Subject: A robot to carry pallets from our stands

Hello,

We are steel fabricators with a small machine shop. We make pallet stands and hand trucks and sell them through dealers. Their customers now want a low mobile robot that drives under a stand, lifts the pallet and takes it away. We expect to sell 400 a year.

Pallets are 1200 x 1000 mm and weigh up to 1000 kg. They may stand 100 mm off centre in any direction, with the load's centre up to 600 mm above the pallet's underside. On our stands that underside is 360 mm above the floor, with 900 mm clear between the legs. The pallet must rise at least 25 mm clear. At crossings the robot has to change direction within a 1.4 m circle while the pallet keeps its own direction.

The sites have printed codes on the floor and one in the middle of each pallet's underside. Floors are dry and indoors, with cardboard dust and steps of up to 5 mm. We need 1.5 m/s with a full load and eight hours on a charge. Site chargers are 48 V.

The aisles are closed to people, but someone will walk in one day. From full speed the robot must stop within 2.5 m of seeing an obstacle ahead. It must also stop when it touches something on any side, and from a button at either end. These functions must reach performance level d of ISO 13849-1. Two people must be able to push a dead, loaded robot clear, which may take half an hour.

Dealers' fitters work alone with hand tools, and their lift tables take 300 kg.

It should cost us no more than 18,000 dollars to build. We can't pay for steel tools for large pieces, and our fitters shouldn't have to scrape or shim frames into line.

Regards

# The design

**What 360 mm of height leaves**

I leave 30 mm under the pallet for driving in, so the lowered top is at 330 mm. A 60 mm stroke takes up that gap and raises the pallet another 30. The body is 798 mm wide over its safety edges, which leaves 51 mm to each stand leg. It is 1130 mm long, with corners of 162 mm radius, and turns in a circle of 1259 mm.

The payload weighs 9.81 kN. With an estimated 225 kg of robot, 1225 kg has to be driven and braked.

**Drive wheels on a floor with steps**

Turning on the spot calls for two drive wheels on the middle axle, with castors at the corners. On a rigid frame a drive wheel would hang over a 5 mm dip. Drive wheels pressed down by springs alone would each need about 1.6 kN to match an equal share of the payload. Two such springs push with 3.3 kN, and the empty robot weighs only 2.2 kN, so they would lift it off its castors.

I therefore put a drive wheel and a front castor on a rocker at each side. The hinge lies halfway between them, 200 mm ahead of the axle, and the rear castors are 400 mm behind the axle. A centred payload then puts 9810 / 6 = 1635 N on each drive wheel and castor. A 720 N spring, 76 mm from the hinge, adds at least 720 x 76 / 400 = 137 N to the drive wheel's share. That matters most when the robot is empty. A 5 mm step swings a rocker by about 1 degree, and its stops are at 2.

Each swing arm is 15 mm S355 plate, because the castor stands 107 mm inboard of it and twists it.

**Driving and stopping**

Each 200 mm wheel has a 1 kW, 3000 rpm servo and a 16:1 planetary gearbox. That gives 187.5 rpm, or 1.96 m/s. Rated torque is 45 N m, so the pair pushes with 900 N. Rolling should take about 300 N.

The drivers cap speed at 1.5 m/s and braking at 1.0 m/s², because a load 100 mm forward should make the frame nod on its hinges at about 1.4, and 1.3 would come too close. Braking needs 1225 x 1.0 = 1.2 kN, or 61 N m a wheel against a peak of 120. From full speed it takes 1.5² / 2 = 1.13 m. With 0.36 s of reaction time I estimate 1.13 + 0.54 = 1.7 m, inside the scanner's 3 m field. Only when turning on the spot, which hardly moves the load, does the robot brake at 1.3.

The wheel brakes hold with 2 to 2.8 N m at the motor. If power fails at speed, they and the rolling drag slow a full load at no more than (2 x 2.8 x 16 / 0.1 + 300) / 1225 = 0.98 m/s². Brakes of 4 N m would reach 1.3.

**One screw, and a clear view up the middle**

The pallet's code has to be read through the middle of the lift. A scissor folded to 10 degrees would need a push of 9.81 / tan 10° = 56 kN. Four corner screws leave the middle free, but they need four sets of bearings and a drive to keep them in step, which works against the cost aim. I use one 40 x 10 ball screw, 125 mm behind the centre, and let guides take the moment.

Payload and moving parts need about 10.5 kN, and the drive is rated at 12. At 12 kN the screw takes 12,000 x 0.01 / (2π x 0.9) = 21 N m. A 750 W servo drives it through a 16:1 gearbox and 55:41 spur gears. The motor is 160 mm long and there are 143 mm between lift bed and lowered carriage, so it lies flat on a right-angle gearbox.

Four rails carry two blocks each, 85 mm apart in height. A centred pallet puts 9810 x 0.125 / (4 x 0.085) = 3.6 kN on each block, and one 100 mm forward puts 6.5 kN. Braking adds 1000 x 0.8 / (4 x 0.085) = 2.4 kN, which makes 8.9 against a rating of 26.5. A pallet to one side pushes the guide plates apart, so two cross ties close them into a box and a brace joins the carriage's cheeks.

**Letting the pallet keep its direction**

A sealed slewing ring sits on the carriage and the lifting plate on the ring. A 400 W servo turns it at 280:1, or 64 degrees a second. A full pallet has an inertia of 1000 x (1.2² + 1.0²) / 12 = 203 kg m², so the rated 150 N m gives 0.7 rad/s² before friction. No wire crosses this joint. Two code readers stand on a fixed post in the middle, one looking down and one up through a window.

**Frame, plate and covers for 400 a year**

The frame is laser-cut and sawn S235, which suits a fabricator. Welding pulls it out of line, so the seats of the guides and lift bed are milled afterwards in one clamping. That replaces shimming.

The lifting plate is a ribbed A356 sand casting. An 8 mm steel deck alone would weigh 45 kg, against 15 in aluminium, and milling the plate from solid would start with a 93 kg block. The opening's floor is cast 6 mm thicker to feed the metal around it, then milled down. The edges of lifting plate and base plate are rounded to 1 mm, since square cut ones could cut hands.

The covers are vacuum-formed ABS, 3 mm thick, both from one tool. Moulding them would need the large steel tools that are ruled out. Only the small screw wells are injection moulded.

**Power, safety and leads**

A 48 V, 40 Ah battery holds 1920 Wh. At a mean draw of 220 W that lasts 8.7 hours.

One scanner looks ahead. Scanners all round would cost more, and the aisles are closed, so pressure-sensitive edges cover the rest. That serves only the bare robot, since a pallet reaches out past the edges. A speed monitor holds the robot to 1.5 m/s ahead, 0.1 m/s in reverse and 0.08 m/s at the flanks when turning. Each end has a stop button. A separate supply with 1.1 Ah cells releases the wheel brakes, which draw about 1 A.

The safety edges' leads pass 7 mm clear of the feet of the hoods over scanner and charging block. Feet 10 mm longer would reach under the leads, and their edges could chafe them. Leads to the carriage and rockers hang in loops. The turntable motor's leads are held at half stroke, so their free span is as long raised as lowered. Grease runs through 4 mm lines to the guide blocks and lift gears.

**Assembly and service**

The welded frame takes the lift drive first, then the guides, rockers, castors and power units. Brace, ties, cameras, carriage and slewing ring follow, then electronics, battery, plate and covers. Drives, guides and rockers are built on the bench.

With the rear cover and the strap off, the 21 kg battery slides out under the plate. The guard outside each drive wheel unscrews for a wheel change.

**Check against the brief**

- Payload of 1000 kg: met on a level floor with a centred pallet, missed off centre. A pallet 100 mm to one side should leave about 85 N m on the ball nut, more tilt than screw makers like. A gimbal must carry the nut, and the lift gearbox beside it must move over to make room; the side load left on the nut and the guides' extra load are to be worked out. If one rear castor hangs over a dip while the pallet stands 100 mm back, the other could carry 5.6 kN against its 4.9. The rear castors must be rated for 700 kg, or 6.9 kN, in the same 110 mm of height; such castors are still to be found.
- Load centre 600 mm up: to be tested. With a full load, all braking while travelling, the wheel brakes' included, stays within 1.0 m/s², against the estimated nod at 1.4. If power fails with a 500 kg pallet, the wheel brakes and rolling drag slow it at up to (2 x 2.8 x 16 / 0.1 + 180) / 725 = 1.5. A lighter load should nod later, but how much later is still to be worked out.
- Stand: met, at 798 mm wide and 330 high.
- Clear lift of 25 mm: 30 by geometry. Tilt should cost 1 to 2 mm at the pallet's edge; tyre squash is to be measured.
- Turning circle of 1.4 m, pallet keeping its direction: met, at 1.26 m. A quarter turn takes about 12 s, the price of having no side scanners yet.
- Codes: floor read from 110 mm, through a hole that shows about 50 mm to each side; the sites must say how large their codes are. Pallet missed if it stands 100 mm to one side, since a reader that sees as far to each side from 110 mm has yet to be chosen. The opening under the window is 150 mm square and leaves a view of 82 x 150 / 96 = 128 mm each way, where one 96 mm wide would leave 82.
- Steps of 5 mm: the rockers' travel covers them. Climbing one from a standstill is missed with a pallet 100 mm forward or back: with their share of the robot, the front castors then need about 2 x 2.4 x 0.55 = 2.6 kN and the rear ones 5.6 x 0.55 = 3.1, against a peak push of 2.4. With a centred pallet the two front castors need about 2 x 2 x 0.55 = 2.2 kN, to be tested. Larger castor wheels or a run-up, and the tyres' grip, must be worked out before release.
- Dust: ring, drive wheel bearings and screw bearings are sealed, and the ball nut has wipers. The gap round the lifting plate is open, so dust inside is to be watched.
- Speed of 1.5 m/s: met, and capped there. The drives could reach 1.96.
- Eight hours: not shown. The 8.7 takes a new battery run flat at an estimated 220 W; aged to 80% it gives 7.0, and a little less with the added scanners. The draw is to be tested and a larger battery chosen to suit. Site chargers match in nominal voltage; their plugs, and whether they suit lithium iron phosphate cells, are to be checked.
- Stop within 2.5 m: 1.7 estimated, to be tested.
- Stop on touch: missed with a pallet on board, which overhangs the edges by 101 mm at the flanks and 35 at the ends, or up to 301 and 135 when off centre or a quarter turned and more in mid-turn, and can touch first. Safety scanners must also guard flanks and rear, out past the pallet; room for them at the corners, their fields between stand legs and things that jut out above their beams are still open.
- Stop from either end: provided. The scanner, safety controller and safety encoders are rated PL d; the whole chain is to be assessed.
- Pushing a dead robot: about 300 N loaded on a smooth floor, to be tested. Missed at a 5 mm step, which takes up to 3.1 kN; ramps or a towing point must be added. The cells last about an hour.
- Mass of 300 kg: 225 estimated, to be weighed.
- Service by one fitter: battery and wheels come out with hand tools. Greasing is due every 500 hours, and some points need the covers off.
- Cost of 18,000 dollars: not costed; the parts must be priced first. The single screw, shared cover tool and cut-plate frame serve it; the added scanners won't.
- No large steel tools, no shimming of frames: met.

The nut's gimbal with the moved lift gearbox, the stronger rear castors, the means to climb steps, the ramps or towing point, the larger battery, the wider-seeing pallet reader and the added scanners aren't in the model that follows, and all hold up its release.

design.py (build123d, millimetres) builds the pieces and their assembly, and ends with product, the parts list, where each made piece names the folder of its shop programs. Its other words: bodies: what moves as one, the first standing still; joins: how the copies of a body hold; joints: a tree, each at 0 in the pose drawn; stops: copies that meet at the end of a range; couples: gears, screws, belts and cables; rolls: how it runs on the floor; springs: their two ends; cables: drawn only; order: each copy with the way it comes from, and how far; show: about six seconds of the product at work; along: threaded on before the wire is fixed; carries: the load of its use; yearly: how many are made in a year; spec: the ratings, loads, sizes and flows of such a product; drives: what moves each axis; tools: tool points with their payload; unit: two parts of one bought reducer or screw; tolerances: datums, sizes and fits that matter, by piece. Part 1 of 4:

FILE: design.py
"""Warehouse lifting mobile robot for 1000 kg pallets: differential drive, ball screw lift and turntable.

The drive axle lies along x, the front is toward -y, the plate is lowered and square to the body.
"""
import functools
import math

from build123d import *


# ---- Threads and screws
PITCH = {3: 0.5, 4: 0.7, 5: 0.8, 6: 1, 8: 1.25, 10: 1.5, 12: 1.75}
CLEAR = {3: 3.2, 5: 5.5, 6: 6.6, 8: 9, 10: 11}
CAP_HEAD = {3: (5.5, 2.5), 5: (8.5, 4), 6: (10, 5), 8: (13, 6), 10: (16, 8), 12: (18, 10)}  # ISO 4762: head, key
HEX_HEAD = {8: (13, 5.3), 12: (18, 7.5)}  # ISO 4017: flats, height
BUTTON_HEAD = {5: (9.5, 2.75, 3), 8: (14, 4.4, 5)}  # ISO 7380: head, height, key
SINK = {5: (10, 6), 6: (11, 7), 8: (15, 9), 10: (18, 11)}  # counterbores: diameter, depth
DOWEL_D, DOWEL_L, DOWEL_DEPTH = 8, 20, 14
LEAD_IN = 0.5
PILOT_PLAY = 0.04

# ---- Covers
BODY_W, BODY_L, BODY_R = 774, 1082, 150  # at the hem
HEM_Z, COVER_TOP, COVER_EDGE_R = 44, 276, 12
COVER_DRAFT = 2.5  # the walls lean in to leave the forming tool
COVER_T, SEAM = 3, 1.5
LEAN = math.tan(math.radians(COVER_DRAFT))
CORNER_X, CORNER_Y = BODY_W / 2 - BODY_R, BODY_L / 2 - BODY_R
RECESS_W, RECESS_TOP, RECESS_R = 140, 116, 6
POCKET_X, POCKET_Z, POCKET_W, POCKET_H, POCKET_R = 186, 191, 88, 84, 18
CUP_DEPTH, CUP_T, CUP_FLANGE, CUP_DRAFT, CUP_FLOOR_R = 33, 2.5, 8, 6, 6
SLOT_X, SLOT_Z, SLOT_W, SLOT_H = (121, 263), 87, 20, 32
WELL_DEPTH, WELL_T, WELL_FLANGE, WELL_FLANGE_T, WELL_DRAFT, WELL_FLOOR_R = 4.5, 2.5, 7, 3, 3, 0.6  # the screws lie in wells behind the slots
WELL_BACK = COVER_T + WELL_DEPTH + WELL_T  # from the cover's outer face
FIXING_HOLE, SLEEVE, COVER_WASHER = 10, (5.2, 7, 3), (5.3, 15, 1)  # plastic walls float on steel sleeves under ISO 7093 washers
FLANK_SCREW_Y = 265
HATCH_GAP = 4  # round the gear guard
PANEL_HOLE = 22.5  # IEC 60947-5-1, 22 mm controls
PANEL_X = (-75, 75, 25, -25)  # lamp, reset button, key switch and brake release button on the rear cover
SERVICE_X, SERVICE_Z, SERVICE_HOLE = 187, 82, 50  # battery isolator and service socket in the rear cover

# ---- Safety edges and their rails
EDGE_Z, EDGE_H, EDGE_NOSE_R = 25, 18, 4
EDGE_PROUD = (12, 24)  # beyond the hem, on the flanks and at the ends
EDGE_W, EDGE_L, EDGE_R = BODY_W + 2 * EDGE_PROUD[0], BODY_L + 2 * EDGE_PROUD[1], BODY_R + EDGE_PROUD[0]
EDGE_DEPTH, EDGE_WALL, EDGE_END_Y = 36, 3, 170
EDGE_CHAMBERS = ((3, 5), (8, 32))  # behind the nose: the switching gap, then the overtravel
RAIL_T, RAIL_H = 3, 20
FLANK_EDGE_DEPTH, FLANK_CHAMBERS = 20, ((3, 5), (8, 18))  # a slimmer edge runs on past each drive wheel
FENDER_L, FENDER_T, FENDER_H = 2 * EDGE_END_Y - 2, 5, 30  # the wheel guard that carries it
FENDER_X = EDGE_W / 2 - FLANK_EDGE_DEPTH - FENDER_T  # its inner face
FENDER_FOOT, FENDER_FOOT_Y, FENDER_SCREWS = (44, 20, 6), 155, [(-36, 0), (-22, 0)]
EDGE_LEAD_D, EDGE_LEAD_X, EDGE_LEAD_Z, OUTLET_D, OUTLET_L, OUTLET_HOLE = 4, -99, 37.3, 6.5, 5, 7  # an edge's lead leaves its back, through the rail
CLIP_Y, CLIP_LEGS = 365, 1.8  # a P-clip holds that lead on the base plate

# ---- Lifting plate
PLATE_W, PLATE_L, PLATE_R = 740, 1036, 120
PLATE_TOP, MAT_T, PLATE_H, OPENING_D, OPENING_DEPTH = 327, 3, 45, 225, 13
LIP_H, SKIRT_INSET, LIP_R = 9, 4, 1
DECK_T, RIM_T, RIB_T, LONG_RIB_T, RIB_H = 8, 5, 6, 9, 34
COLLAR_H, APERTURE, APERTURE_R = 19, (150, 150), 12  # the opening's floor carries the window all round
RIBS_X, RIBS_Y = (-120, -40, 40, 120), (-320, -120, 120, 320)
CAST_DRAFT, CAST_R, CELL_R = 1.5, 3, 5
FEED_PAD = 6  # the opening's floor is cast so much thicker, to feed the collar from the sprue, and is then milled down
SEAT_ID, SEAT_OD, SEAT_H, SEAT_BOSS_W, SPIGOT_H = 348, 420, 37, 22, 3  # seat of the slewing ring
HOME_X, TARGET_BOSS_D, TARGET_BOSS_H = -142, 22, 12
FEED_WEB_W, FEED_WEB_H, FEED_WEB_DRAFT = 24, 11, 10  # the collar feeds the target's boss through this web

# ---- Main frame
BASE_Z, BASE_T, BASE_EDGE_R = 33, 5, 1  # its upper face
FLANGE_NOTCH_X, WHEEL_NOTCH_L, CASTOR_WELL_D, VIEW_D = 288, 180, 162, 76
FRAME_STOCK = 2  # milled off the seats of the guides and of the lift bed in one set-up, once the frame is welded
BEAM_OUT, BEAM_T = 297, 12
BEAM_IN = BEAM_OUT - BEAM_T
BEAM_END, BEAM_TOP, HUMP_TOP, HUMP_Y, HUMP_FOOT_Y = 482, 146, 203, 168, 205
BEAM_SEAT_X, BEAM_SEAT_Z = BEAM_IN + FRAME_STOCK, 153
ARCH_D, ARCH_RISE, ARCH_GAP = 124, 9, 70
CROSS_T, CROSS_H, CROSS_SPAN, CROSS_SEAT = 15, 50, 135, (-80, 166)
CROSS_TOP = BASE_Z + CROSS_H - FRAME_STOCK  # seat of the lift bed
WEB_T, WEB_H, WEB_L, WEBS_X = 6, 45, CROSS_SPAN - CROSS_T, (-72, 158)  # they close the lift gears' box
REAR_DECK_Y, REAR_DECK_L, REAR_DECK_T, REAR_WINDOW = 365, 180, 10, (250, 60)
BRACKET_T, BRACKET_W, BRACKET_SCREWS = 6, 20, (53, 63)
BRACKET_LINE = [(70, BASE_Z + BRACKET_T / 2), (42, BASE_Z + BRACKET_T / 2),
                *[(WELL_BACK + BRACKET_T / 2 + (z - HEM_Z) * LEAN, z) for z in (66, 100)]]

# ---- Castors and rockers
# Each side has a rocker of its own with a drive wheel and a front castor; a spring adds to the drive wheel's share of the load.
CASTOR_X, CASTOR_Y, CASTOR_H, CASTOR_TRAIL, CASTOR_HOLES = 200, 400, 110, 21, 78
CASTOR_PLATE, CASTOR_RACE_D, CASTOR_WEB, CASTOR_AXLE = (116, 100, 8), 84, 10, 15
CASTOR_D, CASTOR_W = 80, 35
HINGE_Y, SWING = -CASTOR_Y / 2, 2  # level with the drive axle and halfway to the castor, so that all six wheels share the payload
ARM_X, ARM_T, ARM_H, ARM_BOSS_R = 300, 15, 100, 62  # its inner face
ARM_OUT = ARM_X + ARM_T
ARM_END, ARM_NECK, ARM_RELIEF = -430, (-305, 135), (10, 2)
SWING_PLATE_X, SWING_PLATE_W, SWING_PLATE_T = (140, 325), 100, 15
SWING_WINDOW_W, SWING_WINDOW_Z, SWING_NOSE = 108, 90, 14  # the side beam's window stops the swing plate both ways
BUSH_ID, BUSH_OD, BUSH_L, BUSH_FLANGE_D, BUSH_FLANGE_T = 35, 39, 16, 47, 2
BARREL_D, BARREL_IN, BARREL_OUT, BARREL_FLANGE_D, BARREL_FLANGE_T, BARREL_PCD = 52, 12, 42, 88, 10, 70  # the hinge hub
LUG_X, LUG_T, LUG_W, LUG_TOP = 215, 12, 46, 28  # its inner face
PIN_X = ARM_OUT - BARREL_IN - BUSH_FLANGE_T  # the outer face of its collar
PIN_OUT, PIN_IN = BARREL_IN + BARREL_OUT + 2 * BUSH_FLANGE_T + 0.3, PIN_X - LUG_X - LUG_T
PIN_TAIL_D, PIN_COLLAR_T, PIN_PLAY, PIN_WASHER = 25, 3, 0.04, (13.5, 44, 4)  # ISO 7094
SILL_T, SILL_H = 15, 30
SPRING_X, SPRING_Y, SPRING_Z = 340, -124, 61
SPRING_D, SPRING_WIRE, SPRING_COILS, SPRING_FREE, SPRING_L = 32, 5, 8, 88, 70  # 40 N/mm
SPRING_BAR, SPRING_SEAT, SPRING_BRACKET_TOP = (40, 12), (33, 3), 179
SPRING_CAP_T, SPRING_SPIGOT, SPRING_SCREW_L = 11, (21, 6), 40

# ---- Drive units
WHEEL_D, WHEEL_W, TRACK, TYRE_T, WHEEL_WEB = 200, 50, 690, 12, 10
AXLE_Z = WHEEL_D / 2
DRIVE_RATIO = 16
GEARBOX_D, GEARBOX_FLANGE_D, GEARBOX_FLANGE_T, GEARBOX_PCD, GEARBOX_NOSE, GEARBOX_BACK = 90, 118, 8, 105, 41, 57
HUB_D, HUB_FACE, HUB_SPIGOT, HUB_PCD = 70, 47, 30, 52
BIG_SERVO = dict(size=80, length=160, rotor=(44, 56), shaft=(19, 40), plug=70)
SMALL_SERVO = dict(size=60, length=128, rotor=(31, 42), shaft=(14, 36), plug=50)
BEVEL_CASE, BEVEL_AXIS, BEVEL_WHEEL_R = 80, 99.5, 15  # right-angle gearboxes of lift and turntable

# ---- Lift
STROKE, OVERRUN = 60, 2
CARRIAGE_Z, CARRIAGE_T, CARRIAGE_W, CARRIAGE_L = 235, 25, 466, 326  # its underside
CARRIAGE_NOSE, CARRIAGE_TAIL, CARRIAGE_BORE, CARRIAGE_R = (50, 288), (95, 193), 140, 12
COLUMN_Y = 125
GUIDE_PLATE_X, GUIDE_PLATE_T, GUIDE_LEG_T, GUIDE_PLATE_L, GUIDE_PLATE_Z, GUIDE_ARCH = 265, 25, 18, 2 * HUMP_Y, (41, 272), (170, 160)
GUIDE_PLATE_SCREWS = [(s * u, 183) for s in (-1, 1) for u in (30, 90, 157)]
GUIDE_W, GUIDE_H, GUIDE_WAIST, GUIDE_L, GUIDE_PITCH = 23, 22, 16.6, 235, 60  # profile rail 25
GUIDE_Z = GUIDE_PLATE_Z[1] - GUIDE_L / 2
BLOCK_W, BLOCK_L, BLOCK_STEEL, BLOCK_H, BLOCK_GAP, BLOCK_HOLES, BLOCK_THREAD = 48, 84, 58, 40, 5.5, (35, 35), 8
BLOCKS_Z = (82, 167)  # two blocks on each rail take the load's moment as a pair of forces
RAIL_SEAT, BLOCK_SEAT, SEAT_PLAY, RAIL_GRIP, RAIL_THREAD = 3, 5, 0.1, 6, 12  # rails and blocks lie in grooves
GUIDE_X = GUIDE_PLATE_X + RAIL_SEAT
CHEEK_L, CHEEK_T, CHEEK_FOOT, CHEEK_ARCH, CHEEK_SCREWS, CHEEK_PITCH, ARCH_R = 314, 30, 50, (184, 165), 8, 36, 20
CHEEK_X = GUIDE_X - BLOCK_H + BLOCK_SEAT - CHEEK_T  # its inner face
# Two cross ties close the guide plates into a box, and a brace joins the cheeks: they take the moment of a pallet that stands to one side.
TIE_T, TIE_Z, TIE_WINDOW, TIE_WINDOW_AT, TIE_WINDOW_R = 6, 140, (54, 50), (177, 184), 6  # its underside is the lift's upper stop
TIE_HALF = [(243, TIE_Z), (243, 120), (283, 120), (283, 269), (243, 269), (243, 207), (230, 207), (230, 230), (135, 230), (105, 200)]  # notched for the gear guard's skirt
TIE_SCREWS_Z, TIE_DOWELS_Z, TIE_SPAN = (130, 162, 206, 232, 260), (146, 246), 2 * GUIDE_PLATE_X + GUIDE_LEG_T
TRIM_T, TRIM_LIP = 1, 3  # edging of the cable windows
BRACE_T, BRACE_Z, BRACE_TOP, BRACE_FOOT, BRACE_KNEE_X, BRACE_SCREWS_Z = 4, 170, 233, 125, 130, (137, 167, 198, 222)
TONGUE_L, TONGUE_TOP, TONGUE_R = (GUIDE_PLATE_L - CHEEK_L) / 2 + TIE_T, TIE_Z - STROKE - OVERRUN, 10  # the cheeks' tongues rise flat against the ties
STOP_PAD, STOP_PAD_X = (25, WEB_L, CHEEK_FOOT - OVERRUN - BASE_Z), 212  # and their rear legs land flat on pads between the cross bars
LIMITS = [(100, BRACE_Z), (254, BLOCKS_Z[1] + BLOCK_STEEL / 2 + STROKE)]  # the lower switch sees the brace, the upper one a guide block
SCREW_Y, SCREW_D, SCREW_LEAD, SCREW_L, JOURNAL_D, SCREW_HOLE = 125, 40, 10, 180, 30, 46
NUT_D, NUT_L, NUT_FLANGE_D, NUT_FLANGE_T, NUT_FLATS, NUT_PCD = 63, 93, 93, 14, 70, 78  # DIN 69051-5
NUT_ANGLES = (15, 45, 135, 165, 195, 225, 315, 345)
LIFT_BED_X, LIFT_BED_T, LIFT_SCREWS_X, LIFT_DOWEL_X = (-76, 162), 11, (-62, 40, 150), -40
LIFT_BED_L = CROSS_SPAN + CROSS_T - 1
LIFT_BED_TOP = CROSS_TOP + LIFT_BED_T
BEARING_OD, BEARING_W, BEARING_Z = 62, 16, 88  # 7206
SHOULDER_Z = BEARING_Z + 2 * BEARING_W
HOUSING_D, HOUSING_SPIGOT, HOUSING_LIP_D, HOUSING_PCD, CAP_T = 104, 70, 54, 86, 8
SHIM_ID, SHIM_T = 50, 0.5  # DIN 988, picked to clamp the outer rings
CAP_Z = SHOULDER_Z + SHIM_T
LOCK_NUT_D, LOCK_NUT_H = 45, 7  # KM6
LIFT_RATIO, LIFT_PILOT, LIFT_PILOT_H, LIFT_PCD, LIFT_SHAFT_HOLE = 16, 60, 3, 70, 40
# Spur gears; their keys are DIN 6885: width, height, length, depth in the shaft
LIFT_GEAR = dict(module=2, teeth=55, face=16, bore=25, hub=(42, 15), key=(8, 7, 25, 4))
LIFT_PINION = dict(module=2, teeth=41, face=18, bore=20, hub=(36, 14), key=(6, 6, 25, 3.5))
LIFT_CENTRES = LIFT_GEAR["module"] * (LIFT_GEAR["teeth"] + LIFT_PINION["teeth"]) / 2
GEARS_Z, END_WASHER, END_THREAD = 80, (6.6, 32, 3), 16  # end screws draw both hubs up against shoulders at this height
BACKLASH = 0.05  # of the module

# ---- Turntable
PINION = dict(module=3, teeth=20, face=19, bore=22, hub=(38, 17), key=(6, 6, 32, 3.5))
RING_TEETH, RING_FACE, TURN_RATIO = 140, 16, 40
PINION_Y = -PINION["module"] * (RING_TEETH + PINION["teeth"]) / 2
RING_ID, RING_OD, RACE_D, RING_H, RING_STEP, RING_RECESS, RING_BALL = 305, 410, 359, 25, 5, 3, 10
INNER_PCD, OUTER_PCD, RING_SCREWS, REGISTER_D = 328, 390, 12, RACE_D - 1
RING_Z = CARRIAGE_Z + CARRIAGE_T  # the carriage's upper face
TURN_FLANGE, TURN_FLANGE_T, TURN_PILOT, TURN_PCD, TURN_SHOULDER = 90, 10, 80, 100, 10
# The gear guard rides on the carriage: it roofs ring and pinion, and its skirt fills the covers' hatch over the whole stroke.
GUARD_W, GUARD_FRONT, GUARD_REAR, GUARD_R, GUARD_Z = 480, 296, 230, 70, 212  # at its hem
GUARD_T, GUARD_DRAFT, GUARD_EDGE_R, GUARD_HOLE, GUARD_SCREWS, GUARD_POST = 3, 3, 7, RING_OD + 8, (390, 290), 23
GUARD_SEAT = RING_Z + GUARD_POST + COVER_WASHER[2]
GUARD_H = GUARD_SEAT + GUARD_T - GUARD_Z

# ---- Greasing: lithium grease NLGI 2 every 500 hours, at five nipples and one port
# With the lift raised, ball nut, slewing ring and pinion are reached through the gear guard; guide blocks and lift gears with the covers off.
GREASE_STUD_L, GREASE_PORT_DEPTH, GREASE_WAY, GREASE_LINE_D = 6, 8, 3, 4  # M6 ports for DIN 71412 nipples
DISTRIBUTOR, DISTRIBUTOR_Z, DISTRIBUTOR_HOLES, DISTRIBUTOR_INLET, OUTLETS_PITCH, OUTLETS_H = (50, 28, 26), 184, 30, 20, 16, 5  # one on each cheek feeds its four blocks
NUT_PORT_Z, RING_PORT_Z, EXTENSIONS_L, COUPLER_HOLE = CARRIAGE_Z - NUT_FLANGE_T / 2, 249, (60, 25), 16
MESH_PORT_Z, MESH_PORT_D = 270, 8  # in front of the pinion's teeth: it takes a gun's needle, and no finger
NOZZLE_AT, NOZZLE_L, NOZZLE_HEAD = (56, 57), 48, 14  # through the front cross bar, into the lift gears' mesh
BULKHEAD_AT, BULKHEAD_D, BULKHEAD_HOLE, BULKHEAD_HEAD, BULKHEAD_L = (-268, -339), 12, 12.5, 8, 14  # its nipple stands on the electronics tray

# ---- Sensors
WINDOW, WINDOW_R = (170, 170, 6), APERTURE_R + 10
CAMERA, CAMERA_H, CAMERA_HOLES = 60, 50, 30
DOWN_CAMERA_Z, UP_CAMERA_Z = 110, 250  # 110 from the floor, and from a pallet's underside at 360
POST_W, POST_T, POST_Z = 50, 20, (40, 245)
POST_SCREWS, POST_DOWELS = [(-14, 50), (14, 70)], [(14, 50), (-14, 70)]
BAY_Y, BAY_L, HOOD_T, HOOD_FOOT, HOOD_SCREW_X = 493, 60, 2, 90, 82  # the feet end short of the safety edges' leads
SCANNER_BAY_L, SCANNER_BAY_TOP = 82, 128  # the front bay is deeper and higher than its opening
MOUNT_T, MOUNT_W, MOUNT_BACK, MOUNT_FEET, MOUNT_HOLES, MOUNT_HOLE_Z = 3, 134, 27, 110, 40, 25
MOUNT_LINE = [(-BAY_L / 2, MOUNT_T / 2), (MOUNT_BACK + MOUNT_T / 2, MOUNT_T / 2), (MOUNT_BACK + MOUNT_T / 2, RECESS_TOP - BASE_Z - 1)]
BAY_PLUGS, BAY_PLUG_HOLE = [(0, MOUNT_HOLE_Z), (-22, 55), (22, 55)], 22  # signal, plus and minus pass through the bracket
SCANNER, SCANNER_FOOT, OPTICS_H = (80, 80, 46), 8, 40  # it scans 100 above the floor
PROX_D, PROX_L, PROX_GAP = 12, 75, 2  # M12 x 1
CHARGER, CHARGER_FOOT = (80, 65, 65), 15  # it reaches over the bumper rail, and its pads keep 10 of air to all steel
CHARGE_PAD, CHARGE_PADS_Z = (66, 12, 3), (29, 49, 69)  # minus, pilot and plus
CONTROL_L = 40

# ---- Battery and electrics
BATTERY, BATTERY_Y, SHEET_T = (480, 184, 135), 352, 2
PAD, PAD_SQUEEZE = (440, 50, 3), 0.45
REAR_DECK_TOP = CASTOR_H + REAR_DECK_T
TRAY_W, TRAY_LIP, STRAP_W, STRAP_SCREWS, STRAP_HOLE = 556, 12, 60, (526, 34), 7.5
TRAY_LINE = [(s * (BATTERY[1] / 2 + 1.3), v) for s, v in ((-1, TRAY_LIP), (-1, SHEET_T / 2), (1, SHEET_T / 2), (1, TRAY_LIP))]
STRAP_LINE = [(-TRAY_W / 2, SHEET_T / 2), (-BATTERY[0] / 2 - 1.5, SHEET_T / 2), (-BATTERY[0] / 2 - 1.5, BATTERY[2] + PAD[2] - PAD_SQUEEZE + SHEET_T / 2)]
STRAP_LINE += [(-u, v) for u, v in STRAP_LINE[::-1]]
SHELF_Z, SHELF_T, SHELF_W, SHELF_SCREWS_Y = BEAM_TOP, 3, 606, (-335, -468)
SHELF_LINE = [(-325, SHELF_T / 2), (-487, SHELF_T / 2), (-487, 20)]
CLINCH_HOLE, STANDOFF_D, STANDOFF_L = 6.4, 4.2, 10
FOOT_T, FOOT_L, PLUG_H = 3, 14, 8  # lugs and plugs of the cased units
UNITS_Y = -420
CONVERTER, CONVERTER_X = (56, 110, 35), -230
SAFETY, SAFETY_X = (80, 110, 45), -132
COMPUTER, COMPUTER_X = (150, 110, 45), 14
BOARD, BOARD_AT, BOARD_HOLES = (120, 80, 1.6), (190, -386), (110, 68)
BOARD_PLUGS = {"supply": (-48, -12), "can": (-48, 12), "lower": (-30, 31), "upper": (-13, 31), "home": (4, 31), "limits": (21, 31), "lamp": (38, 31)}
POWER_Y, BUSBAR, BUSBAR_X, FUSE, FUSE_X = 230, (90, 38, 40), -213, (84, 38, 32), 212  # the fuses lie within a hand's reach of the flanks
CONTACTOR, CONTACTORS_X = (44, 42, 56), (-100, -6, 100)
CHOPPER, CHOPPER_AT = (70, 100, 40), (-140, SCREW_Y)
BUFFER, BUFFER_AT = (90, 70, 50), (125, -270)  # feeds the wheel brakes of a dead robot
SERVICE_CASE, SERVICE_Y = (70, 40, 76), 498
DRIVER, DRIVERS_Y, DRIVER_Z = (130, 88, 36), (235, 397), 90
DUCT, DUCT_Z, DUCT_HOLES = (320, 60, 40), 241, 180

# ---- P-clip and grease nipple, as sold
P_CLIP_D = 4  # diameter of the cable, pipe or hose that it holds
P_CLIP_W = 12  # width of the steel band
P_CLIP_T = 0.8  # thickness of the band
P_CLIP_LINER = 1.5  # thickness of the rubber under the band
P_CLIP_BEND = 1.5  # inner radius of the upper leg's bend
P_CLIP_HOLE = 5.3  # screw hole
P_CLIP_HX = 11.0  # from the bundle's axis to the screw
P_CLIP_END = 17.0  # from the bundle's axis to the legs' end
P_CLIP_RUN = 3.21  # straight rubber on the lower leg
P_CLIP_ARC = 268  # how far the rubber goes round the loop
P_CLIP_WIDE = 14.4  # width over the rubber
GREASE_NIPPLE_D = 6  # thread, major diameter
GREASE_NIPPLE_DEEP = 5.5  # length of the thread
GREASE_NIPPLE_AF = 7  # hexagon, across flats
GREASE_NIPPLE_BODY = 3  # height of the hexagon
GREASE_NIPPLE_ANGLE = 0  # the head's lean from the thread's axis
GREASE_NIPPLE_Z = 3  # height at which the head's axis leaves the thread's
GREASE_NIPPLE_OUT = 0  # along the head's axis to its foot
GREASE_NIPPLE_HEAD = 6.5  # diameter of the head's bead, which the coupler grips


# ---- Patterns and shared shapes
def ring_of(diameter, count, start=0):
    return [polar(diameter / 2, start + 360 * k / count) for k in range(count)]


def polar(radius, degrees):
    return radius * math.cos(math.radians(degrees)), radius * math.sin(math.radians(degrees))


def four(width, length, x=0, y=0):
    return [(x + i * width / 2, y + j * length / 2) for i in (-1, 1) for j in (-1, 1)]


def two(width, x=0, y=0):
    return [(x - width / 2, y), (x + width / 2, y)]


def feet(size, x=0, y=0):
    return two(size[0] + FOOT_L, x, y)


def facing(origin, z, x=None):
    return Plane(origin, x_dir=x, z_dir=z).location


NUT_HOLES = [polar(NUT_PCD / 2, a) for a in NUT_ANGLES]
CASTOR_TAPS = [p for x in (-CASTOR_X, CASTOR_X) for p in four(CASTOR_HOLES, CASTOR_HOLES, x)]
POWER_TAPS = (feet(BUSBAR, BUSBAR_X, POWER_Y) + feet(FUSE, FUSE_X, POWER_Y) + [p for x in CONTACTORS_X for p in feet(CONTACTOR, x, POWER_Y)]
              + feet(CHOPPER, *CHOPPER_AT) + feet(BUFFER, *BUFFER_AT) + [p for x in (SERVICE_X, -SERVICE_X) for p in feet(SERVICE_CASE, x, SERVICE_Y)])
HOODS_Y, MOUNTS_Y = ((SCANNER_BAY_L - BAY_L) / 2 - BAY_Y, BAY_Y), (SCANNER_BAY_L - BAY_L - BAY_Y, BAY_Y)
HOOD_TAPS, MOUNT_TAPS = [p for y in HOODS_Y for p in two(2 * HOOD_SCREW_X, 0, y)], [p for y in MOUNTS_Y for p in two(MOUNT_FEET, 0, y)]
BRACKET_TAPS = [p for inset in BRACKET_SCREWS for p in two(BODY_W - 2 * inset, 0, -FLANK_SCREW_Y)]
FENDER_TAPS = [(s * (FENDER_X + u), y) for s in (1, -1) for y in (-FENDER_FOOT_Y, FENDER_FOOT_Y) for u, _ in FENDER_SCREWS]
CLIP_TAPS = [(s * (EDGE_LEAD_X + P_CLIP_HX), -s * CLIP_Y) for s in (1, -1)]
BASE_TAPS = POWER_TAPS + HOOD_TAPS + MOUNT_TAPS + BRACKET_TAPS + FENDER_TAPS + CLIP_TAPS
SHELF_NUTS = feet(CONVERTER, CONVERTER_X, UNITS_Y) + feet(SAFETY, SAFETY_X, UNITS_Y) + feet(COMPUTER, COMPUTER_X, UNITS_Y)
SHELF_HOLES = [p for y in SHELF_SCREWS_Y for p in two(BEAM_IN + BEAM_OUT, 0, y)]
GEARBOX_HOLES, BARREL_HOLES = ring_of(GEARBOX_PCD, 6, 30), ring_of(BARREL_PCD, 4, 45)
ARM_TAPS = [(HINGE_Y + u, v) for u, v in BARREL_HOLES]
LIFT_BED_HOLES = [(x, s * CROSS_SPAN / 2) for x in LIFT_SCREWS_X for s in (-1, 1)]
LIFT_BED_DOWELS = [(LIFT_DOWEL_X, s * CROSS_SPAN / 2) for s in (-1, 1)]
LIFT_HOLES, TURN_HOLES = ring_of(LIFT_PCD, 4, 45), ring_of(TURN_PCD, 4, 45)
CHEEK_TAPS = [CHEEK_PITCH * (k - (CHEEK_SCREWS - 1) / 2) for k in range(CHEEK_SCREWS)]
CHEEK_HOLES = [p for y in CHEEK_TAPS for p in two(2 * CHEEK_X + CHEEK_T, 0, y)]
TIE_HOLES, TIE_DOWELS = [[p for z in heights for p in two(TIE_SPAN, 0, z)] for heights in (TIE_SCREWS_Z, TIE_DOWELS_Z)]
TIE_WINDOWS, BRACE_HOLES = two(2 * TIE_WINDOW_AT[0], 0, TIE_WINDOW_AT[1]), [p for z in BRACE_SCREWS_Z for p in two(2 * CHEEK_X + CHEEK_T, 0, z)]
BEAM_DRIVER_TAPS = [p for y in DRIVERS_Y for p in feet(DRIVER, y, DRIVER_Z)]
RAILS, BLOCKS = two(2 * COLUMN_Y, 0, GUIDE_Z), [(u, z) for u in (-COLUMN_Y, COLUMN_Y) for z in BLOCKS_Z]
RAIL_TAPS = [(0, (k - 1.5) * GUIDE_PITCH) for k in range(4)]
GUIDE_HOLES, BLOCK_SCREWS = [(u, z + v) for u, z in RAILS for _, v in RAIL_TAPS], [p for at in BLOCKS for p in four(*BLOCK_HOLES, *at)]
POST_CAMERA_HOLES = two(CAMERA_HOLES, 0, DOWN_CAMERA_Z + CAMERA_H / 2) + two(CAMERA_HOLES, 0, UP_CAMERA_Z - CAMERA_H / 2)
TAP_DEPTH = {5: 12, 6: 14, 8: 16, 10: 24, 12: 25}  # blind threads; the core hole goes two pitches deeper


@functools.cache
def blind_thread(d):
    """What drill and tap take out, down from z = 0."""
    core, deep = (d - PITCH[d]) / 2, TAP_DEPTH[d] + 2 * PITCH[d]
    return turned((0, 0), (d / 2, 0), (d / 2, -TAP_DEPTH[d]), (core, -TAP_DEPTH[d]), (core, -deep), (0, -deep - 0.6 * core))


def blind_hole(d, depth):
    """What a twist drill takes out, down from z = 0."""
    return turned((0, 0), (d / 2, 0), (d / 2, -depth), (0, -depth - 0.3 * d))


def turned(*profile):
    """A body of revolution about z from (radius, z) corners."""
    with BuildPart() as body:
        with BuildSketch(Plane.XZ):
            Polygon(*profile, align=None)
        revolve(axis=Axis.Z)
    return body.part


def tube(bore, outside, z0, z1):
    return turned((bore / 2, z0), (outside / 2, z0), (outside / 2, z1), (bore / 2, z1))


def recess(d, depth):
    """What a flat-bottomed bore with a lead-in takes out, down from z = 0."""
    return turned((0, 0), (d / 2 + LEAD_IN, 0), (d / 2, -LEAD_IN), (d / 2, -depth), (0, -depth))


def body_outline(inset):
    with BuildSketch() as outline:
        RectangleRounded(BODY_W - 2 * inset, BODY_L - 2 * inset, BODY_R - inset)
    return outline.sketch


def edge_outline(inset):
    with BuildSketch() as outline:
        RectangleRounded(EDGE_W - 2 * inset, EDGE_L - 2 * inset, EDGE_R - inset)
    return outline.sketch


def plain_outline(size, radius=4):
    with BuildSketch() as outline:
        RectangleRounded(size[0], size[1], radius)
    return outline.sketch


def bent_section(line, t):
    """Section of a sheet along its middle line, bent at an inside radius of one thickness."""
    points = [Vector(p) for p in line]
    ways = [(b - a).normalized() for a, b in zip(points, points[1:])]
    lefts = [Vector(-w.Y, w.X) for w in ways]
    mitres = [(a + b) * (t / 2 / (1 + a.dot(b))) for a, b in zip(lefts[:1] + lefts, lefts + lefts[-1:])]
    with BuildSketch() as section:
        Polygon(*[p - m for p, m in zip(points, mitres)], *[p + m for p, m in zip(points, mitres)][::-1], align=None)
        for p, m, a, b in zip(points[1:], mitres[1:], ways, ways[1:]):
            inward = m * math.copysign(1, a.cross(b).Z)
            fillet(section.vertices().sort_by_distance(p + inward)[0], t)
            fillet(section.vertices().sort_by_distance(p - inward)[0], 2 * t)
    return section.sketch


def gear_outline(module, teeth, phase=0):
    """Involute teeth of 20 degrees; with no phase one tooth points along x."""
    pitch = module * teeth / 2
    base, root, tip = pitch * math.cos(math.radians(20)), pitch - 1.25 * module, pitch + module
    involute = lambda r: math.tan(math.acos(min(base / r, 1))) - math.acos(min(base / r, 1))
    half = lambda r: math.degrees((math.pi / 2 - BACKLASH) / teeth + involute(pitch) - involute(r))
    foot = max(base, root)
    arcs = [(foot, (foot + pitch) / 2, pitch), (pitch, (pitch + tip) / 2, tip)] if base > root else [(foot, pitch, tip)]
    edges = []
    for k in range(teeth):
        mid = 360 * (k + phase) / teeth
        for side in (-1, 1):
            edges += [Edge.make_three_point_arc(*[polar(r, mid + side * half(r)) for r in arc]) for arc in arcs]
            if base > root:
                edges.append(Edge.make_line(polar(root, mid + side * half(foot)), polar(foot, mid + side * half(foot))))
        edges.append(Edge.make_three_point_arc(*[polar(tip, mid + s * half(tip)) for s in (-1, 0, 1)]))
        edges.append(Edge.make_three_point_arc(*[polar(root, mid + a) for a in (half(foot), 180 / teeth, 360 / teeth - half(foot))]))
    face = Face(Wire.combine(edges)[0])
    return face if face.normal_at().Z > 0 else -face


def gear_length(gear):
    return gear["hub"][1] + gear["face"]


def keyway_top(gear):
    """From a gear's axis to the roof of its keyway."""
    return gear["bore"] / 2 + gear["key"][1] - gear["key"][3] + 0.3


def parallel_key(gear):
    """A gear's key as it lies in its shaft, toward +x; the shaft's shoulder is z = 0."""
    width, height, length, depth = gear["key"]
    with BuildPart() as key:
        with BuildSketch(Plane.YZ.offset(gear["bore"] / 2 - depth)):
            with Locations((0, (gear_length(gear) - 1) / 2)):
                SlotOverall(length, width, rotation=90)
        extrude(amount=height)
    return key.part


def shaft_end(gear):
    """The keyed and tapped seat of a gear, 1 shorter than its bore."""
    r, end = gear["bore"] / 2 - 0.01, gear_length(gear) - 1
    with BuildPart() as shaft:
        add(turned((0, 0), (r, 0), (r, end - LEAD_IN), (r - LEAD_IN, end), (0, end)))
        add(parallel_key(gear), mode=Mode.SUBTRACT)
        with Locations((0, 0, end)):
            Hole(6 / 2, END_THREAD)  # M6
    return shaft.part


def spur_gear(gear):
    """The hub's end lies on z = 0."""
    bore, (hub_d, hub_l) = gear["bore"] / 2, gear["hub"]
    with BuildPart() as wheel:
        with BuildSketch(Plane.XY.offset(hub_l)):
            add(gear_outline(gear["module"], gear["teeth"]))
            Circle(bore, mode=Mode.SUBTRACT)
        extrude(amount=gear["face"])
        add(turned((bore, LEAD_IN), (bore + LEAD_IN, 0), (hub_d / 2 - 1, 0), (hub_d / 2, 1), (hub_d / 2, hub_l), (bore, hub_l)))
        Box(keyway_top(gear), gear["key"][0], gear_length(gear), align=(Align.MIN, Align.CENTER, Align.MIN), mode=Mode.SUBTRACT)
    return wheel.part


# ---- Covers
def cover_skin(inset, bottom=HEM_Z, past=0):
    """Half of the body as one solid, so far inside the outer face."""
    with BuildPart() as skin:
        with BuildSketch(Plane.XY.offset(bottom)):
            add(body_outline(inset + (bottom - HEM_Z) * LEAN))
        extrude(amount=COVER_TOP - inset - bottom, taper=COVER_DRAFT)
        fillet(skin.edges().group_by(Axis.Z)[-1], COVER_EDGE_R - inset)
        split(bisect_by=Plane.XZ.offset(SEAM / 2 - past))
    return skin.part


def hatch_outline(reach):
    r = GUARD_R + HATCH_GAP
    with BuildSketch() as hatch:
        with Locations((0, r)):
            RectangleRounded(GUARD_W + 2 * HATCH_GAP, reach + HATCH_GAP + r, r, align=(Align.CENTER, Align.MAX))
    return hatch.sketch


def slot_outline(grow=0):
    with BuildSketch() as slot:
        SlotOverall(SLOT_H + 2 * grow, SLOT_W + 2 * grow, rotation=90)
    return slot.sketch


def end_openings(service=()):
    """Sensor recess, stop pocket, screw slots and service holes, as seen from the end."""
    with BuildSketch() as openings:
        with Locations((0, RECESS_TOP)):
            RectangleRounded(RECESS_W, RECESS_TOP - HEM_Z + 2 * RECESS_R, RECESS_R, align=(Align.CENTER, Align.MAX))
        with Locations((POCKET_X, POCKET_Z)):
            RectangleRounded(POCKET_W, POCKET_H, POCKET_R)
        with Locations([p for x in SLOT_X for p in two(2 * x, 0, SLOT_Z)]):
            add(slot_outline())
        for x in service:
            with Locations((x, SERVICE_Z)):
                Circle(SERVICE_HOLE / 2)
    return openings.sketch


def on_wall(z):
    """From the hem line on the floor to the cover's outer face at this height, z outward."""
    return Pos(0, (z - HEM_Z) * LEAN, z) * Rot(90 - COVER_DRAFT, 0, 0)


def on_end(x):
    """The place on the front hem line at x, with -y outward."""
    if abs(x) <= CORNER_X:
        return Pos(x, -BODY_L / 2)
    corner = math.copysign(CORNER_X, x)
    angle = math.degrees(math.asin((x - corner) / (BODY_R - (SLOT_Z - HEM_Z) * LEAN - COVER_T / 2)))
    return Pos(corner, -CORNER_Y) * Rot(0, 0, angle) * Pos(0, -BODY_R)


ON_FLANKS = [Pos(s * BODY_W / 2, -FLANK_SCREW_Y) * Rot(0, 0, s * 90) for s in (-1, 1)]


def cover(hatch, controls=(), service=()):
    with BuildPart() as shell:
        add(cover_skin(0))
        add(cover_skin(COVER_T, HEM_Z - 5, 5), mode=Mode.SUBTRACT)
        with BuildSketch(Plane.XY.offset(COVER_TOP)):
            add(hatch_outline(hatch))
        extrude(amount=-2 * COVER_T, mode=Mode.SUBTRACT)
        with BuildSketch(Plane.XZ.offset(BODY_L / 2)):
            add(end_openings(service))
        extrude(amount=-CUP_DEPTH, mode=Mode.SUBTRACT)
        with Locations([place * on_wall(SLOT_Z) for place in ON_FLANKS]):
            Hole(SLOT_W / 2, 2 * COVER_T)
        for x in controls:
            with Locations(on_end(x) * on_wall(POCKET_Z)):
                Hole(PANEL_HOLE / 2, 2 * COVER_T)
    return shell.part


def make_front_cover():
    return cover(GUARD_FRONT)


def make_rear_cover():  # formed on the same tool
    return cover(GUARD_REAR, PANEL_X, (-SERVICE_X, SERVICE_X))


def cup_form(grow):
    with BuildPart() as form:
        with BuildSketch():
            RectangleRounded(POCKET_W + 2 * grow, POCKET_H + 2 * grow, POCKET_R + grow)
        extrude(amount=CUP_DEPTH + grow, taper=CUP_DRAFT)
        fillet(form.edges().group_by(Axis.Z)[-1], CUP_FLOOR_R + grow)
    return form.part


def make_stop_cup():
    with BuildPart() as cup:
        with BuildSketch():
            Rectangle(POCKET_W + 2 * CUP_FLANGE, POCKET_H + 2 * CUP_FLANGE)
        extrude(amount=CUP_T)
        add(cup_form(CUP_T))
        add(cup_form(0), mode=Mode.SUBTRACT)
        Hole(PANEL_HOLE / 2)
    return cup.part


def well_form(grow):
    with BuildPart() as form:
        extrude(slot_outline(grow), amount=WELL_DEPTH + grow, taper=WELL_DRAFT)
        fillet(form.edges().group_by(Axis.Z)[-1], WELL_FLOOR_R + grow)
    return form.part


def make_screw_well():  # its flange is bonded to the cover's inside
    with BuildPart() as well:
        extrude(slot_outline(WELL_FLANGE), amount=WELL_FLANGE_T)
        add(well_form(WELL_T))
        add(well_form(0), mode=Mode.SUBTRACT)
        Hole(FIXING_HOLE / 2)
    return well.part


def make_corner_screw_well():  # its flange follows the cover's round corner
    radius = BODY_R - COVER_T - (SLOT_Z - HEM_Z) * LEAN
    with BuildPart() as well:
        add(make_screw_well())
        with Locations((0, 0, radius)):
            Cylinder(radius, 2 * SLOT_H, rotation=(90, 0, 0), mode=Mode.INTERSECT)
    return well.part


def make_cover_bracket():
    with BuildPart() as bracket:
        extrude(Plane.YZ * bent_section(BRACKET_LINE, BRACKET_T), amount=BRACKET_W / 2, both=True)
        with Locations(on_wall(SLOT_Z)):
            Hole(5 / 2, WELL_BACK + 2 * BRACKET_T)  # M5
    return bracket.part


def make_flank_bracket():  # screwed on, since the rocker goes in past it
    with BuildPart() as bracket:
        add(make_cover_bracket())
        with Locations([(0, inset, BASE_Z + BRACKET_T) for inset in BRACKET_SCREWS]):
            Hole(CLEAR[5] / 2)
    return bracket.part


def end_band(outer, inner, z, height):
    """A band round the front of the body, between two insets from the safety edge's nose."""
    with BuildPart() as band:
        with BuildSketch(Plane.XY.offset(z)):
            add(edge_outline(outer))
            add(edge_outline(inner), mode=Mode.SUBTRACT)
        extrude(amount=height)
        split(bisect_by=Plane.XZ.offset(EDGE_END_Y))
    return band.part


EDGE_OUTLET = facing((EDGE_LEAD_X, EDGE_DEPTH - EDGE_L / 2, EDGE_LEAD_Z - EDGE_Z), (0, 1, 0))


def make_bumper_rail():
    with BuildPart() as rail:
        add(end_band(EDGE_DEPTH, EDGE_DEPTH + RAIL_T, 0, RAIL_H))
        with Locations(EDGE_OUTLET):
            Hole(OUTLET_HOLE / 2)
    return rail.part


def make_safety_edge():
    with BuildPart() as edge:
        extrude(edge_outline(0), amount=EDGE_H)
        fillet(edge.edges().group_by(Axis.Z)[0] + edge.edges().group_by(Axis.Z)[-1], EDGE_NOSE_R)
        extrude(edge_outline(EDGE_DEPTH), amount=EDGE_H, mode=Mode.SUBTRACT)
        split(bisect_by=Plane.XZ.offset(EDGE_END_Y))
        add([end_band(*chamber, EDGE_WALL, EDGE_H - 2 * EDGE_WALL) for chamber in EDGE_CHAMBERS], mode=Mode.SUBTRACT)
        with Locations(EDGE_OUTLET):  # the lead's moulded sleeve is its grommet
            add(tube(0, OUTLET_D, 0, OUTLET_L))
    return edge.part


def make_flank_edge():  # its nose lies on x = 0
    with BuildPart() as edge:
        with BuildSketch(Plane.XZ) as section:
            Rectangle(FLANK_EDGE_DEPTH, EDGE_H, align=(Align.MAX, Align.MIN))
            fillet(section.vertices().group_by(Axis.X)[-1], EDGE_NOSE_R)
            for outer, inner in FLANK_CHAMBERS:
                with Locations((-outer, EDGE_WALL)):
                    Rectangle(inner - outer, EDGE_H - 2 * EDGE_WALL, align=(Align.MAX, Align.MIN), mode=Mode.SUBTRACT)
        extrude(amount=EDGE_END_Y, both=True)
    return edge.part


def make_wheel_guard():  # it reaches up behind the covers' hem, and is unscrewed to change the wheel
    with BuildPart() as guard:
        Box(FENDER_T, FENDER_L, FENDER_H, align=(Align.MIN, Align.CENTER, Align.MIN))
    return guard.part


def make_wheel_guard_foot():
    with BuildPart() as foot:
        Box(*FENDER_FOOT, align=(Align.MAX, Align.CENTER, Align.MIN))
        with Locations(FENDER_SCREWS):
            Hole(CLEAR[6] / 2)
    return foot.part


# ---- Lifting plate, built face down as it is cast: z = 0 is the deck's upper face
def drafted_pocket(face, height):
    """The sand that stands in a cell, from this height down to the deck."""
    with BuildPart() as pocket:
        extrude(-face.moved(Pos(0, 0, height)), amount=height - DECK_T, taper=CAST_DRAFT)
        fillet(pocket.edges().group_by(Axis.Z)[0], CAST_R)
    return pocket.part


def opening_core(stock):
    """The sand that stands in the opening, from the deck to the floor's feeding pad."""
    r, floor = OPENING_D / 2 - stock - 1, OPENING_DEPTH - stock - FEED_PAD
    with BuildPart() as sand:
        add(turned((0, -stock), (r, -stock), (r - floor / 5, floor), (0, floor)))
        fillet(sand.edges().group_by(Axis.Z)[-1], CAST_R)
    return sand.part


def target_boss(stock):
    """The home target's boss on its web to the collar, filleted to a patch of the deck."""
    height, reach = TARGET_BOSS_H + stock, -HOME_X - OPENING_D / 2
    with BuildPart() as boss:
        with Locations((reach / 2, 0, DECK_T / 2)):
            Box(reach + 2 * FEED_WEB_W, 2 * FEED_WEB_W, DECK_T)
        with BuildSketch():
            SlotCenterPoint((reach / 2, 0), (reach, 0), FEED_WEB_W)
        extrude(amount=FEED_WEB_H, taper=FEED_WEB_DRAFT)
        fillet(boss.faces().filter_by(Plane.XY).sort_by(Axis.Z)[1].inner_wires()[0].edges(), CAST_R)
        add(turned((0, 0), (TARGET_BOSS_D / 2, 0), (TARGET_BOSS_D / 2 - height / 5, height), (0, height)))
    return boss.part


@functools.cache
def plate_casting(stock):
    """The casting, with so much machining stock on the deck, in the opening, on the ring's spigot and on the target's boss."""
    slope = math.tan(math.radians(CAST_DRAFT))
    inner = SKIRT_INSET + RIM_T + (PLATE_H - LIP_H) * slope
    seat = SEAT_H + SPIGOT_H + stock
    with BuildSketch() as cells:
        wall = inner + (PLATE_H - RIB_H) * slope + 0.5
        RectangleRounded(PLATE_W - 2 * wall, PLATE_L - 2 * wall, PLATE_R - wall)
        Circle(SEAT_OD / 2 + 1, mode=Mode.SUBTRACT)
        with Locations([(x, 0) for x in RIBS_X]):
            Rectangle(LONG_RIB_T, PLATE_L, mode=Mode.SUBTRACT)
        with Locations([(0, y) for y in RIBS_Y]):
            Rectangle(PLATE_W, RIB_T, mode=Mode.SUBTRACT)
        fillet([v for v in cells.vertices() if abs(v.X) < PLATE_W / 2 - PLATE_R - 1 or abs(v.Y) < PLATE_L / 2 - PLATE_R - 1], CELL_R)
    with BuildSketch() as cores:  # the seat is cored out between its screws
        Circle(SEAT_OD / 2 - RIB_T)
        Circle(SEAT_ID / 2 + RIB_T + 2, mode=Mode.SUBTRACT)
        with PolarLocations(OUTER_PCD / 2, RING_SCREWS):
            Rectangle(SEAT_OD - SEAT_ID, SEAT_BOSS_W, mode=Mode.SUBTRACT)
        fillet(cores.vertices(), 2 * CAST_R)
    with BuildPart() as casting:
        with BuildSketch(Plane.XY.offset(-stock)):
            RectangleRounded(PLATE_W, PLATE_L, PLATE_R)
        extrude(amount=LIP_H + stock, taper=CAST_DRAFT)
        with BuildSketch(Plane.XY.offset(LIP_H)):
            RectangleRounded(PLATE_W - 2 * SKIRT_INSET, PLATE_L - 2 * SKIRT_INSET, PLATE_R - SKIRT_INSET)
        extrude(amount=PLATE_H - LIP_H, taper=CAST_DRAFT)
        fillet(casting.edges().group_by(Axis.Z)[-1], CAST_R - 1)
        fillet(casting.faces().filter_by(Plane.XY).sort_by(Axis.Z)[1].inner_wires()[0].edges(), CAST_R - 1)
        with BuildSketch(-Plane.XY.offset(PLATE_H)):
            RectangleRounded(PLATE_W - 2 * inner, PLATE_L - 2 * inner, PLATE_R - inner)
        extrude(amount=PLATE_H - RIB_H, taper=CAST_DRAFT, mode=Mode.SUBTRACT)
        add(turned((0, RIB_H), (SEAT_OD / 2, RIB_H), (SEAT_OD / 2 - (seat - RIB_H) * slope, seat), (0, seat)))
        add([drafted_pocket(cell, RIB_H) for cell in cells.faces()] + [drafted_pocket(core, seat) for core in cores.faces()], mode=Mode.SUBTRACT)
        add(drafted_pocket(Face(Wire.make_circle(SEAT_ID / 2)), PLATE_H), mode=Mode.SUBTRACT)
        collar = OPENING_D / 2 + RIM_T + 1
        add(turned((0, 0), (collar + COLLAR_H / 5, 0), (collar, COLLAR_H), (0, COLLAR_H)))
        fillet(casting.edges(Select.LAST).filter_by(GeomType.CIRCLE).sort_by(Axis.Z)[0], CAST_R)
        with Locations((HOME_X, 0)):
            add(target_boss(stock))
        add(opening_core(stock), mode=Mode.SUBTRACT)
    return casting.part


def make_lifting_plate():
    with BuildPart() as plate:
        add(plate_casting(0))
        rims = [plate.faces().filter_by(Plane.XY).filter_by_position(Axis.Z, z - 0.1, z + 0.1).sort_by(SortBy.AREA)[-1] for z in (0, LIP_H)]
        fillet([edge for rim in rims for edge in rim.outer_wire().edges()], LIP_R)
        Hole(OPENING_D / 2, OPENING_DEPTH)
        extrude(plain_outline(APERTURE, APERTURE_R), amount=COLLAR_H, mode=Mode.SUBTRACT)
        spigot, top = (RACE_D + 1) / 2 - 0.05, SEAT_H + SPIGOT_H
        add(turned((spigot, SEAT_H), (SEAT_OD / 2, SEAT_H), (SEAT_OD / 2, top), (spigot - LEAD_IN, top), (spigot, top - LEAD_IN)), mode=Mode.SUBTRACT)
        with Locations(Rot(180, 0, 0)):
            with Locations(ring_of(OUTER_PCD, RING_SCREWS)):
                CounterBoreHole(CLEAR[10] / 2, SINK[10][0] / 2, SINK[10][1])
        with Locations((HOME_X, 0)):
            Hole(6 / 2)  # M6 for the home target
    return plate.part

def make_mat():
    with BuildPart() as mat:
        with BuildSketch():
            RectangleRounded(PLATE_W - 2, PLATE_L - 2, PLATE_R - 1)
            Circle(OPENING_D / 2, mode=Mode.SUBTRACT)
        extrude(amount=MAT_T)
    return mat.part


# ---- Main frame
def base_outline():
    with BuildSketch() as outline:
        add(edge_outline(EDGE_DEPTH + RAIL_T))
        with Locations(two(2 * BEAM_OUT + WHEEL_D)):
            RectangleRounded(WHEEL_D, WHEEL_NOTCH_L, 10, mode=Mode.SUBTRACT)
        with Locations(two(2 * FLANGE_NOTCH_X + WHEEL_D)):
            RectangleRounded(WHEEL_D, ARCH_GAP, 5, mode=Mode.SUBTRACT)
        with Locations(four(2 * CASTOR_X, 2 * CASTOR_Y)):
            Circle(CASTOR_WELL_D / 2, mode=Mode.SUBTRACT)
        Circle(VIEW_D / 2, mode=Mode.SUBTRACT)
    return outline.sketch


def make_base_plate():
    with BuildPart() as base:
        extrude(base_outline(), amount=BASE_T)
        fillet(base.edges().group_by(Axis.Z)[0] + base.edges().group_by(Axis.Z)[-1], BASE_EDGE_R)
        with Locations(BASE_TAPS):
            Hole(5 / 2)  # M5
    return base.part


def swung(z, angle):
    """Height of the swing plate's front edge, which stands at z, when the rocker has swung so far."""
    a, reach = math.radians(angle), CASTOR_Y + SWING_PLATE_W / 2 + HINGE_Y
    return round(AXLE_Z + (z - AXLE_Z) * math.cos(a) + reach * math.sin(a), 1)


def beam_outline(stock=0):
    half = [(BEAM_END, BASE_Z), (BEAM_END, BEAM_TOP), (HUMP_FOOT_Y, BEAM_TOP), (HUMP_Y, HUMP_TOP - 5), (HUMP_Y, HUMP_TOP + stock)]
    (front, _), (back, _) = two(SWING_WINDOW_W, -CASTOR_Y)
    nose, lintel = swung(CASTOR_H, -SWING), swung(CASTOR_H + SWING_PLATE_T, SWING)
    with BuildSketch() as window:
        Polygon((front, lintel), (front, nose), (front + SWING_NOSE, nose), (front + SWING_NOSE, SWING_WINDOW_Z), (back, SWING_WINDOW_Z), (back, lintel), align=None)
        fillet(window.vertices(), 2)
    with BuildSketch() as outline:
        Polygon(*half, *[(-u, v) for u, v in half[::-1]], align=None)
        add(window.sketch, mode=Mode.SUBTRACT)
        with Locations((0, AXLE_Z)):
            SlotCenterToCenter(2 * ARCH_RISE, ARCH_D, rotation=90, mode=Mode.SUBTRACT)
        Rectangle(ARCH_GAP, 2 * AXLE_Z, mode=Mode.SUBTRACT)
    return outline.sketch


def make_right_side_beam():  # z = 0 is its inner face
    with BuildPart() as beam:
        extrude(beam_outline(), amount=BEAM_T)
        with Locations((0, BEAM_SEAT_Z)):  # seat of the guide plate
            Box(2 * HUMP_FOOT_Y, HUMP_TOP - BEAM_SEAT_Z, FRAME_STOCK, align=(Align.CENTER, Align.MIN, Align.MIN), mode=Mode.SUBTRACT)
        for places, d in ((GUIDE_PLATE_SCREWS, CLEAR[10]), ([(HINGE_Y, AXLE_Z)], BUSH_ID), (BEAM_DRIVER_TAPS, 5)):
            with Locations(places):
                Hole(d / 2)
        with Locations([facing((y, BEAM_TOP, BEAM_T / 2), (0, 1, 0)) for y in SHELF_SCREWS_Y]):
            add(blind_thread(5), mode=Mode.SUBTRACT)
    return beam.part


def make_left_side_beam():  # z = 0 is its outer face
    with BuildPart() as beam:
        mirror(make_right_side_beam(), about=Plane.XY.offset(BEAM_T / 2))
    return beam.part


def make_cross_bar():
    seat = CROSS_TOP - BASE_Z
    with BuildPart() as bar:
        Box(2 * BEAM_IN, CROSS_T, CROSS_H, align=(Align.CENTER, Align.CENTER, Align.MIN))
        with Locations((CROSS_SEAT[0], 0, seat)):
            Box(CROSS_SEAT[1] - CROSS_SEAT[0], CROSS_T, FRAME_STOCK, align=(Align.MIN, Align.CENTER, Align.MIN), mode=Mode.SUBTRACT)
        with Locations([(x, 0, seat) for x in LIFT_SCREWS_X]):
            add(blind_thread(8), mode=Mode.SUBTRACT)
        with Locations((LIFT_DOWEL_X, 0, seat)):
            add(blind_hole(DOWEL_D, DOWEL_DEPTH), mode=Mode.SUBTRACT)
        with Locations([facing((x, 0, z - BASE_Z), (0, 1, 0)) for x, z in POST_SCREWS + POST_DOWELS]):
            Hole(DOWEL_D / 2)  # two M8 and two dowel holes for the camera post
        with Locations(facing((NOZZLE_AT[0], 0, NOZZLE_AT[1] - BASE_Z), (0, 1, 0))):
            Hole(6 / 2)  # M6 for the grease nozzle
    return bar.part


def make_cross_web():
    with BuildPart() as web:
        Box(WEB_T, WEB_L, WEB_H)
    return web.part


def make_stop_pad():
    with BuildPart() as pad:
        Box(*STOP_PAD)
    return pad.part


REAR_CASTOR_TAPS = [(x, y + CASTOR_Y - REAR_DECK_Y) for x, y in CASTOR_TAPS]
STRAP_TAPS = four(*STRAP_SCREWS, 0, BATTERY_Y - REAR_DECK_Y)


def rear_deck_outline():
    with BuildSketch() as outline:
        Rectangle(2 * BEAM_IN, REAR_DECK_L)
        RectangleRounded(*REAR_WINDOW, 20, mode=Mode.SUBTRACT)
    return outline.sketch


def make_rear_deck():
    with BuildPart() as deck:
        extrude(rear_deck_outline(), amount=REAR_DECK_T)
        with Locations(REAR_CASTOR_TAPS):
            Hole(8 / 2)  # M8
        with Locations(STRAP_TAPS):
            Hole(6 / 2)  # M6
    return deck.part


def lug_outline():
    with BuildSketch() as outline:
        with Locations((0, BASE_Z - AXLE_Z)):
            Rectangle(LUG_W, AXLE_Z + LUG_TOP - BASE_Z, align=(Align.CENTER, Align.MIN))
            Rectangle(SILL_T + 1, 2 * SILL_H, mode=Mode.SUBTRACT)  # it straddles the sill
        fillet(outline.vertices().group_by(Axis.Y)[-1], 20)
    return outline.sketch


def make_hinge_lug():
    with BuildPart() as lug:
        extrude(lug_outline(), amount=LUG_T)
        Hole(PIN_TAIL_D / 2)
    return lug.part


def make_hinge_sill():
    with BuildPart() as sill:
        Box(2 * BEAM_IN, SILL_T, SILL_H)
    return sill.part


def spring_bar(root):
    """A flat bar from the face at root to past the spring's axis; z = 0 is its upper face."""
    width, t = SPRING_BAR
    with BuildPart() as bar:
        with Locations((width / 2, 0)):
            Box(SPRING_X - root + width / 2, width, t, align=(Align.MAX, Align.CENTER, Align.MAX))
    return bar.part


def make_spring_bracket():
    with BuildPart() as bracket:
        add(spring_bar(BEAM_OUT))
        Hole(12 / 2)  # M12
    return bracket.part


# ---- Rockers
ARM_STEP = (SWING_PLATE_W / 2 + 0.5 - CASTOR_Y, CASTOR_H - AXLE_Z)  # the swing plate is welded into this corner


def arm_outline(stock=0):
    (y, z), (wide, deep), half = ARM_STEP, ARM_RELIEF, ARM_H / 2
    neck, low = ARM_NECK[0], ARM_NECK[1] - AXLE_Z
    step = [(y, low), (y, z - deep), (y - wide, z - deep), (y - wide, z + stock), (ARM_END, z + stock)]
    with BuildSketch() as outline:
        Polygon((0, -half), (0, half), (neck, half), (neck + low - half, low), *step, (ARM_END, -half / 2), (y - wide, -half), align=None)
        Circle(ARM_BOSS_R)
    return outline.sketch


def make_swing_arm():
    with BuildPart() as arm:
        extrude(arm_outline(), amount=ARM_T)
        for places, d in (([(0, 0)], GEARBOX_D), (GEARBOX_HOLES, CLEAR[6]), ([(HINGE_Y, 0)], BARREL_D), (ARM_TAPS, 8)):
            with Locations(places):
                Hole(d / 2)
    return arm.part


def make_swing_plate():
    with BuildPart() as plate:
        with Locations((SWING_PLATE_X[0] - CASTOR_X, 0)):
            Box(SWING_PLATE_X[1] - SWING_PLATE_X[0], SWING_PLATE_W, SWING_PLATE_T, align=(Align.MIN, Align.CENTER, Align.MIN))
        with Locations(four(CASTOR_HOLES, CASTOR_HOLES)):
            Hole(8 / 2)  # M8
    return plate.part


def make_spring_foot():
    with BuildPart() as foot:
        add(spring_bar(ARM_OUT))
        Hole(SPRING_SEAT[0] / 2, SPRING_SEAT[1])
    return foot.part


def make_rocker_spring():
    return tube(SPRING_D - 2 * SPRING_WIRE, SPRING_D, 0, SPRING_L)


SPRING_SOCKET = (13, SPRING_Z + SPRING_L + SPRING_CAP_T + SPRING_SCREW_L - SPRING_BRACKET_TOP)  # for the screw's tip


def make_spring_cap():
    r, (spigot_d, spigot_l) = SPRING_D / 2, SPRING_SPIGOT
    with BuildPart() as cap:
        add(turned((0, -spigot_l), (spigot_d / 2 - 1, -spigot_l), (spigot_d / 2, 1 - spigot_l), (spigot_d / 2, 0), (r, 0), (r, SPRING_CAP_T), (0, SPRING_CAP_T)))
        with Locations((0, 0, SPRING_CAP_T)):
            Hole(SPRING_SOCKET[0] / 2, SPRING_SOCKET[1])
    return cap.part
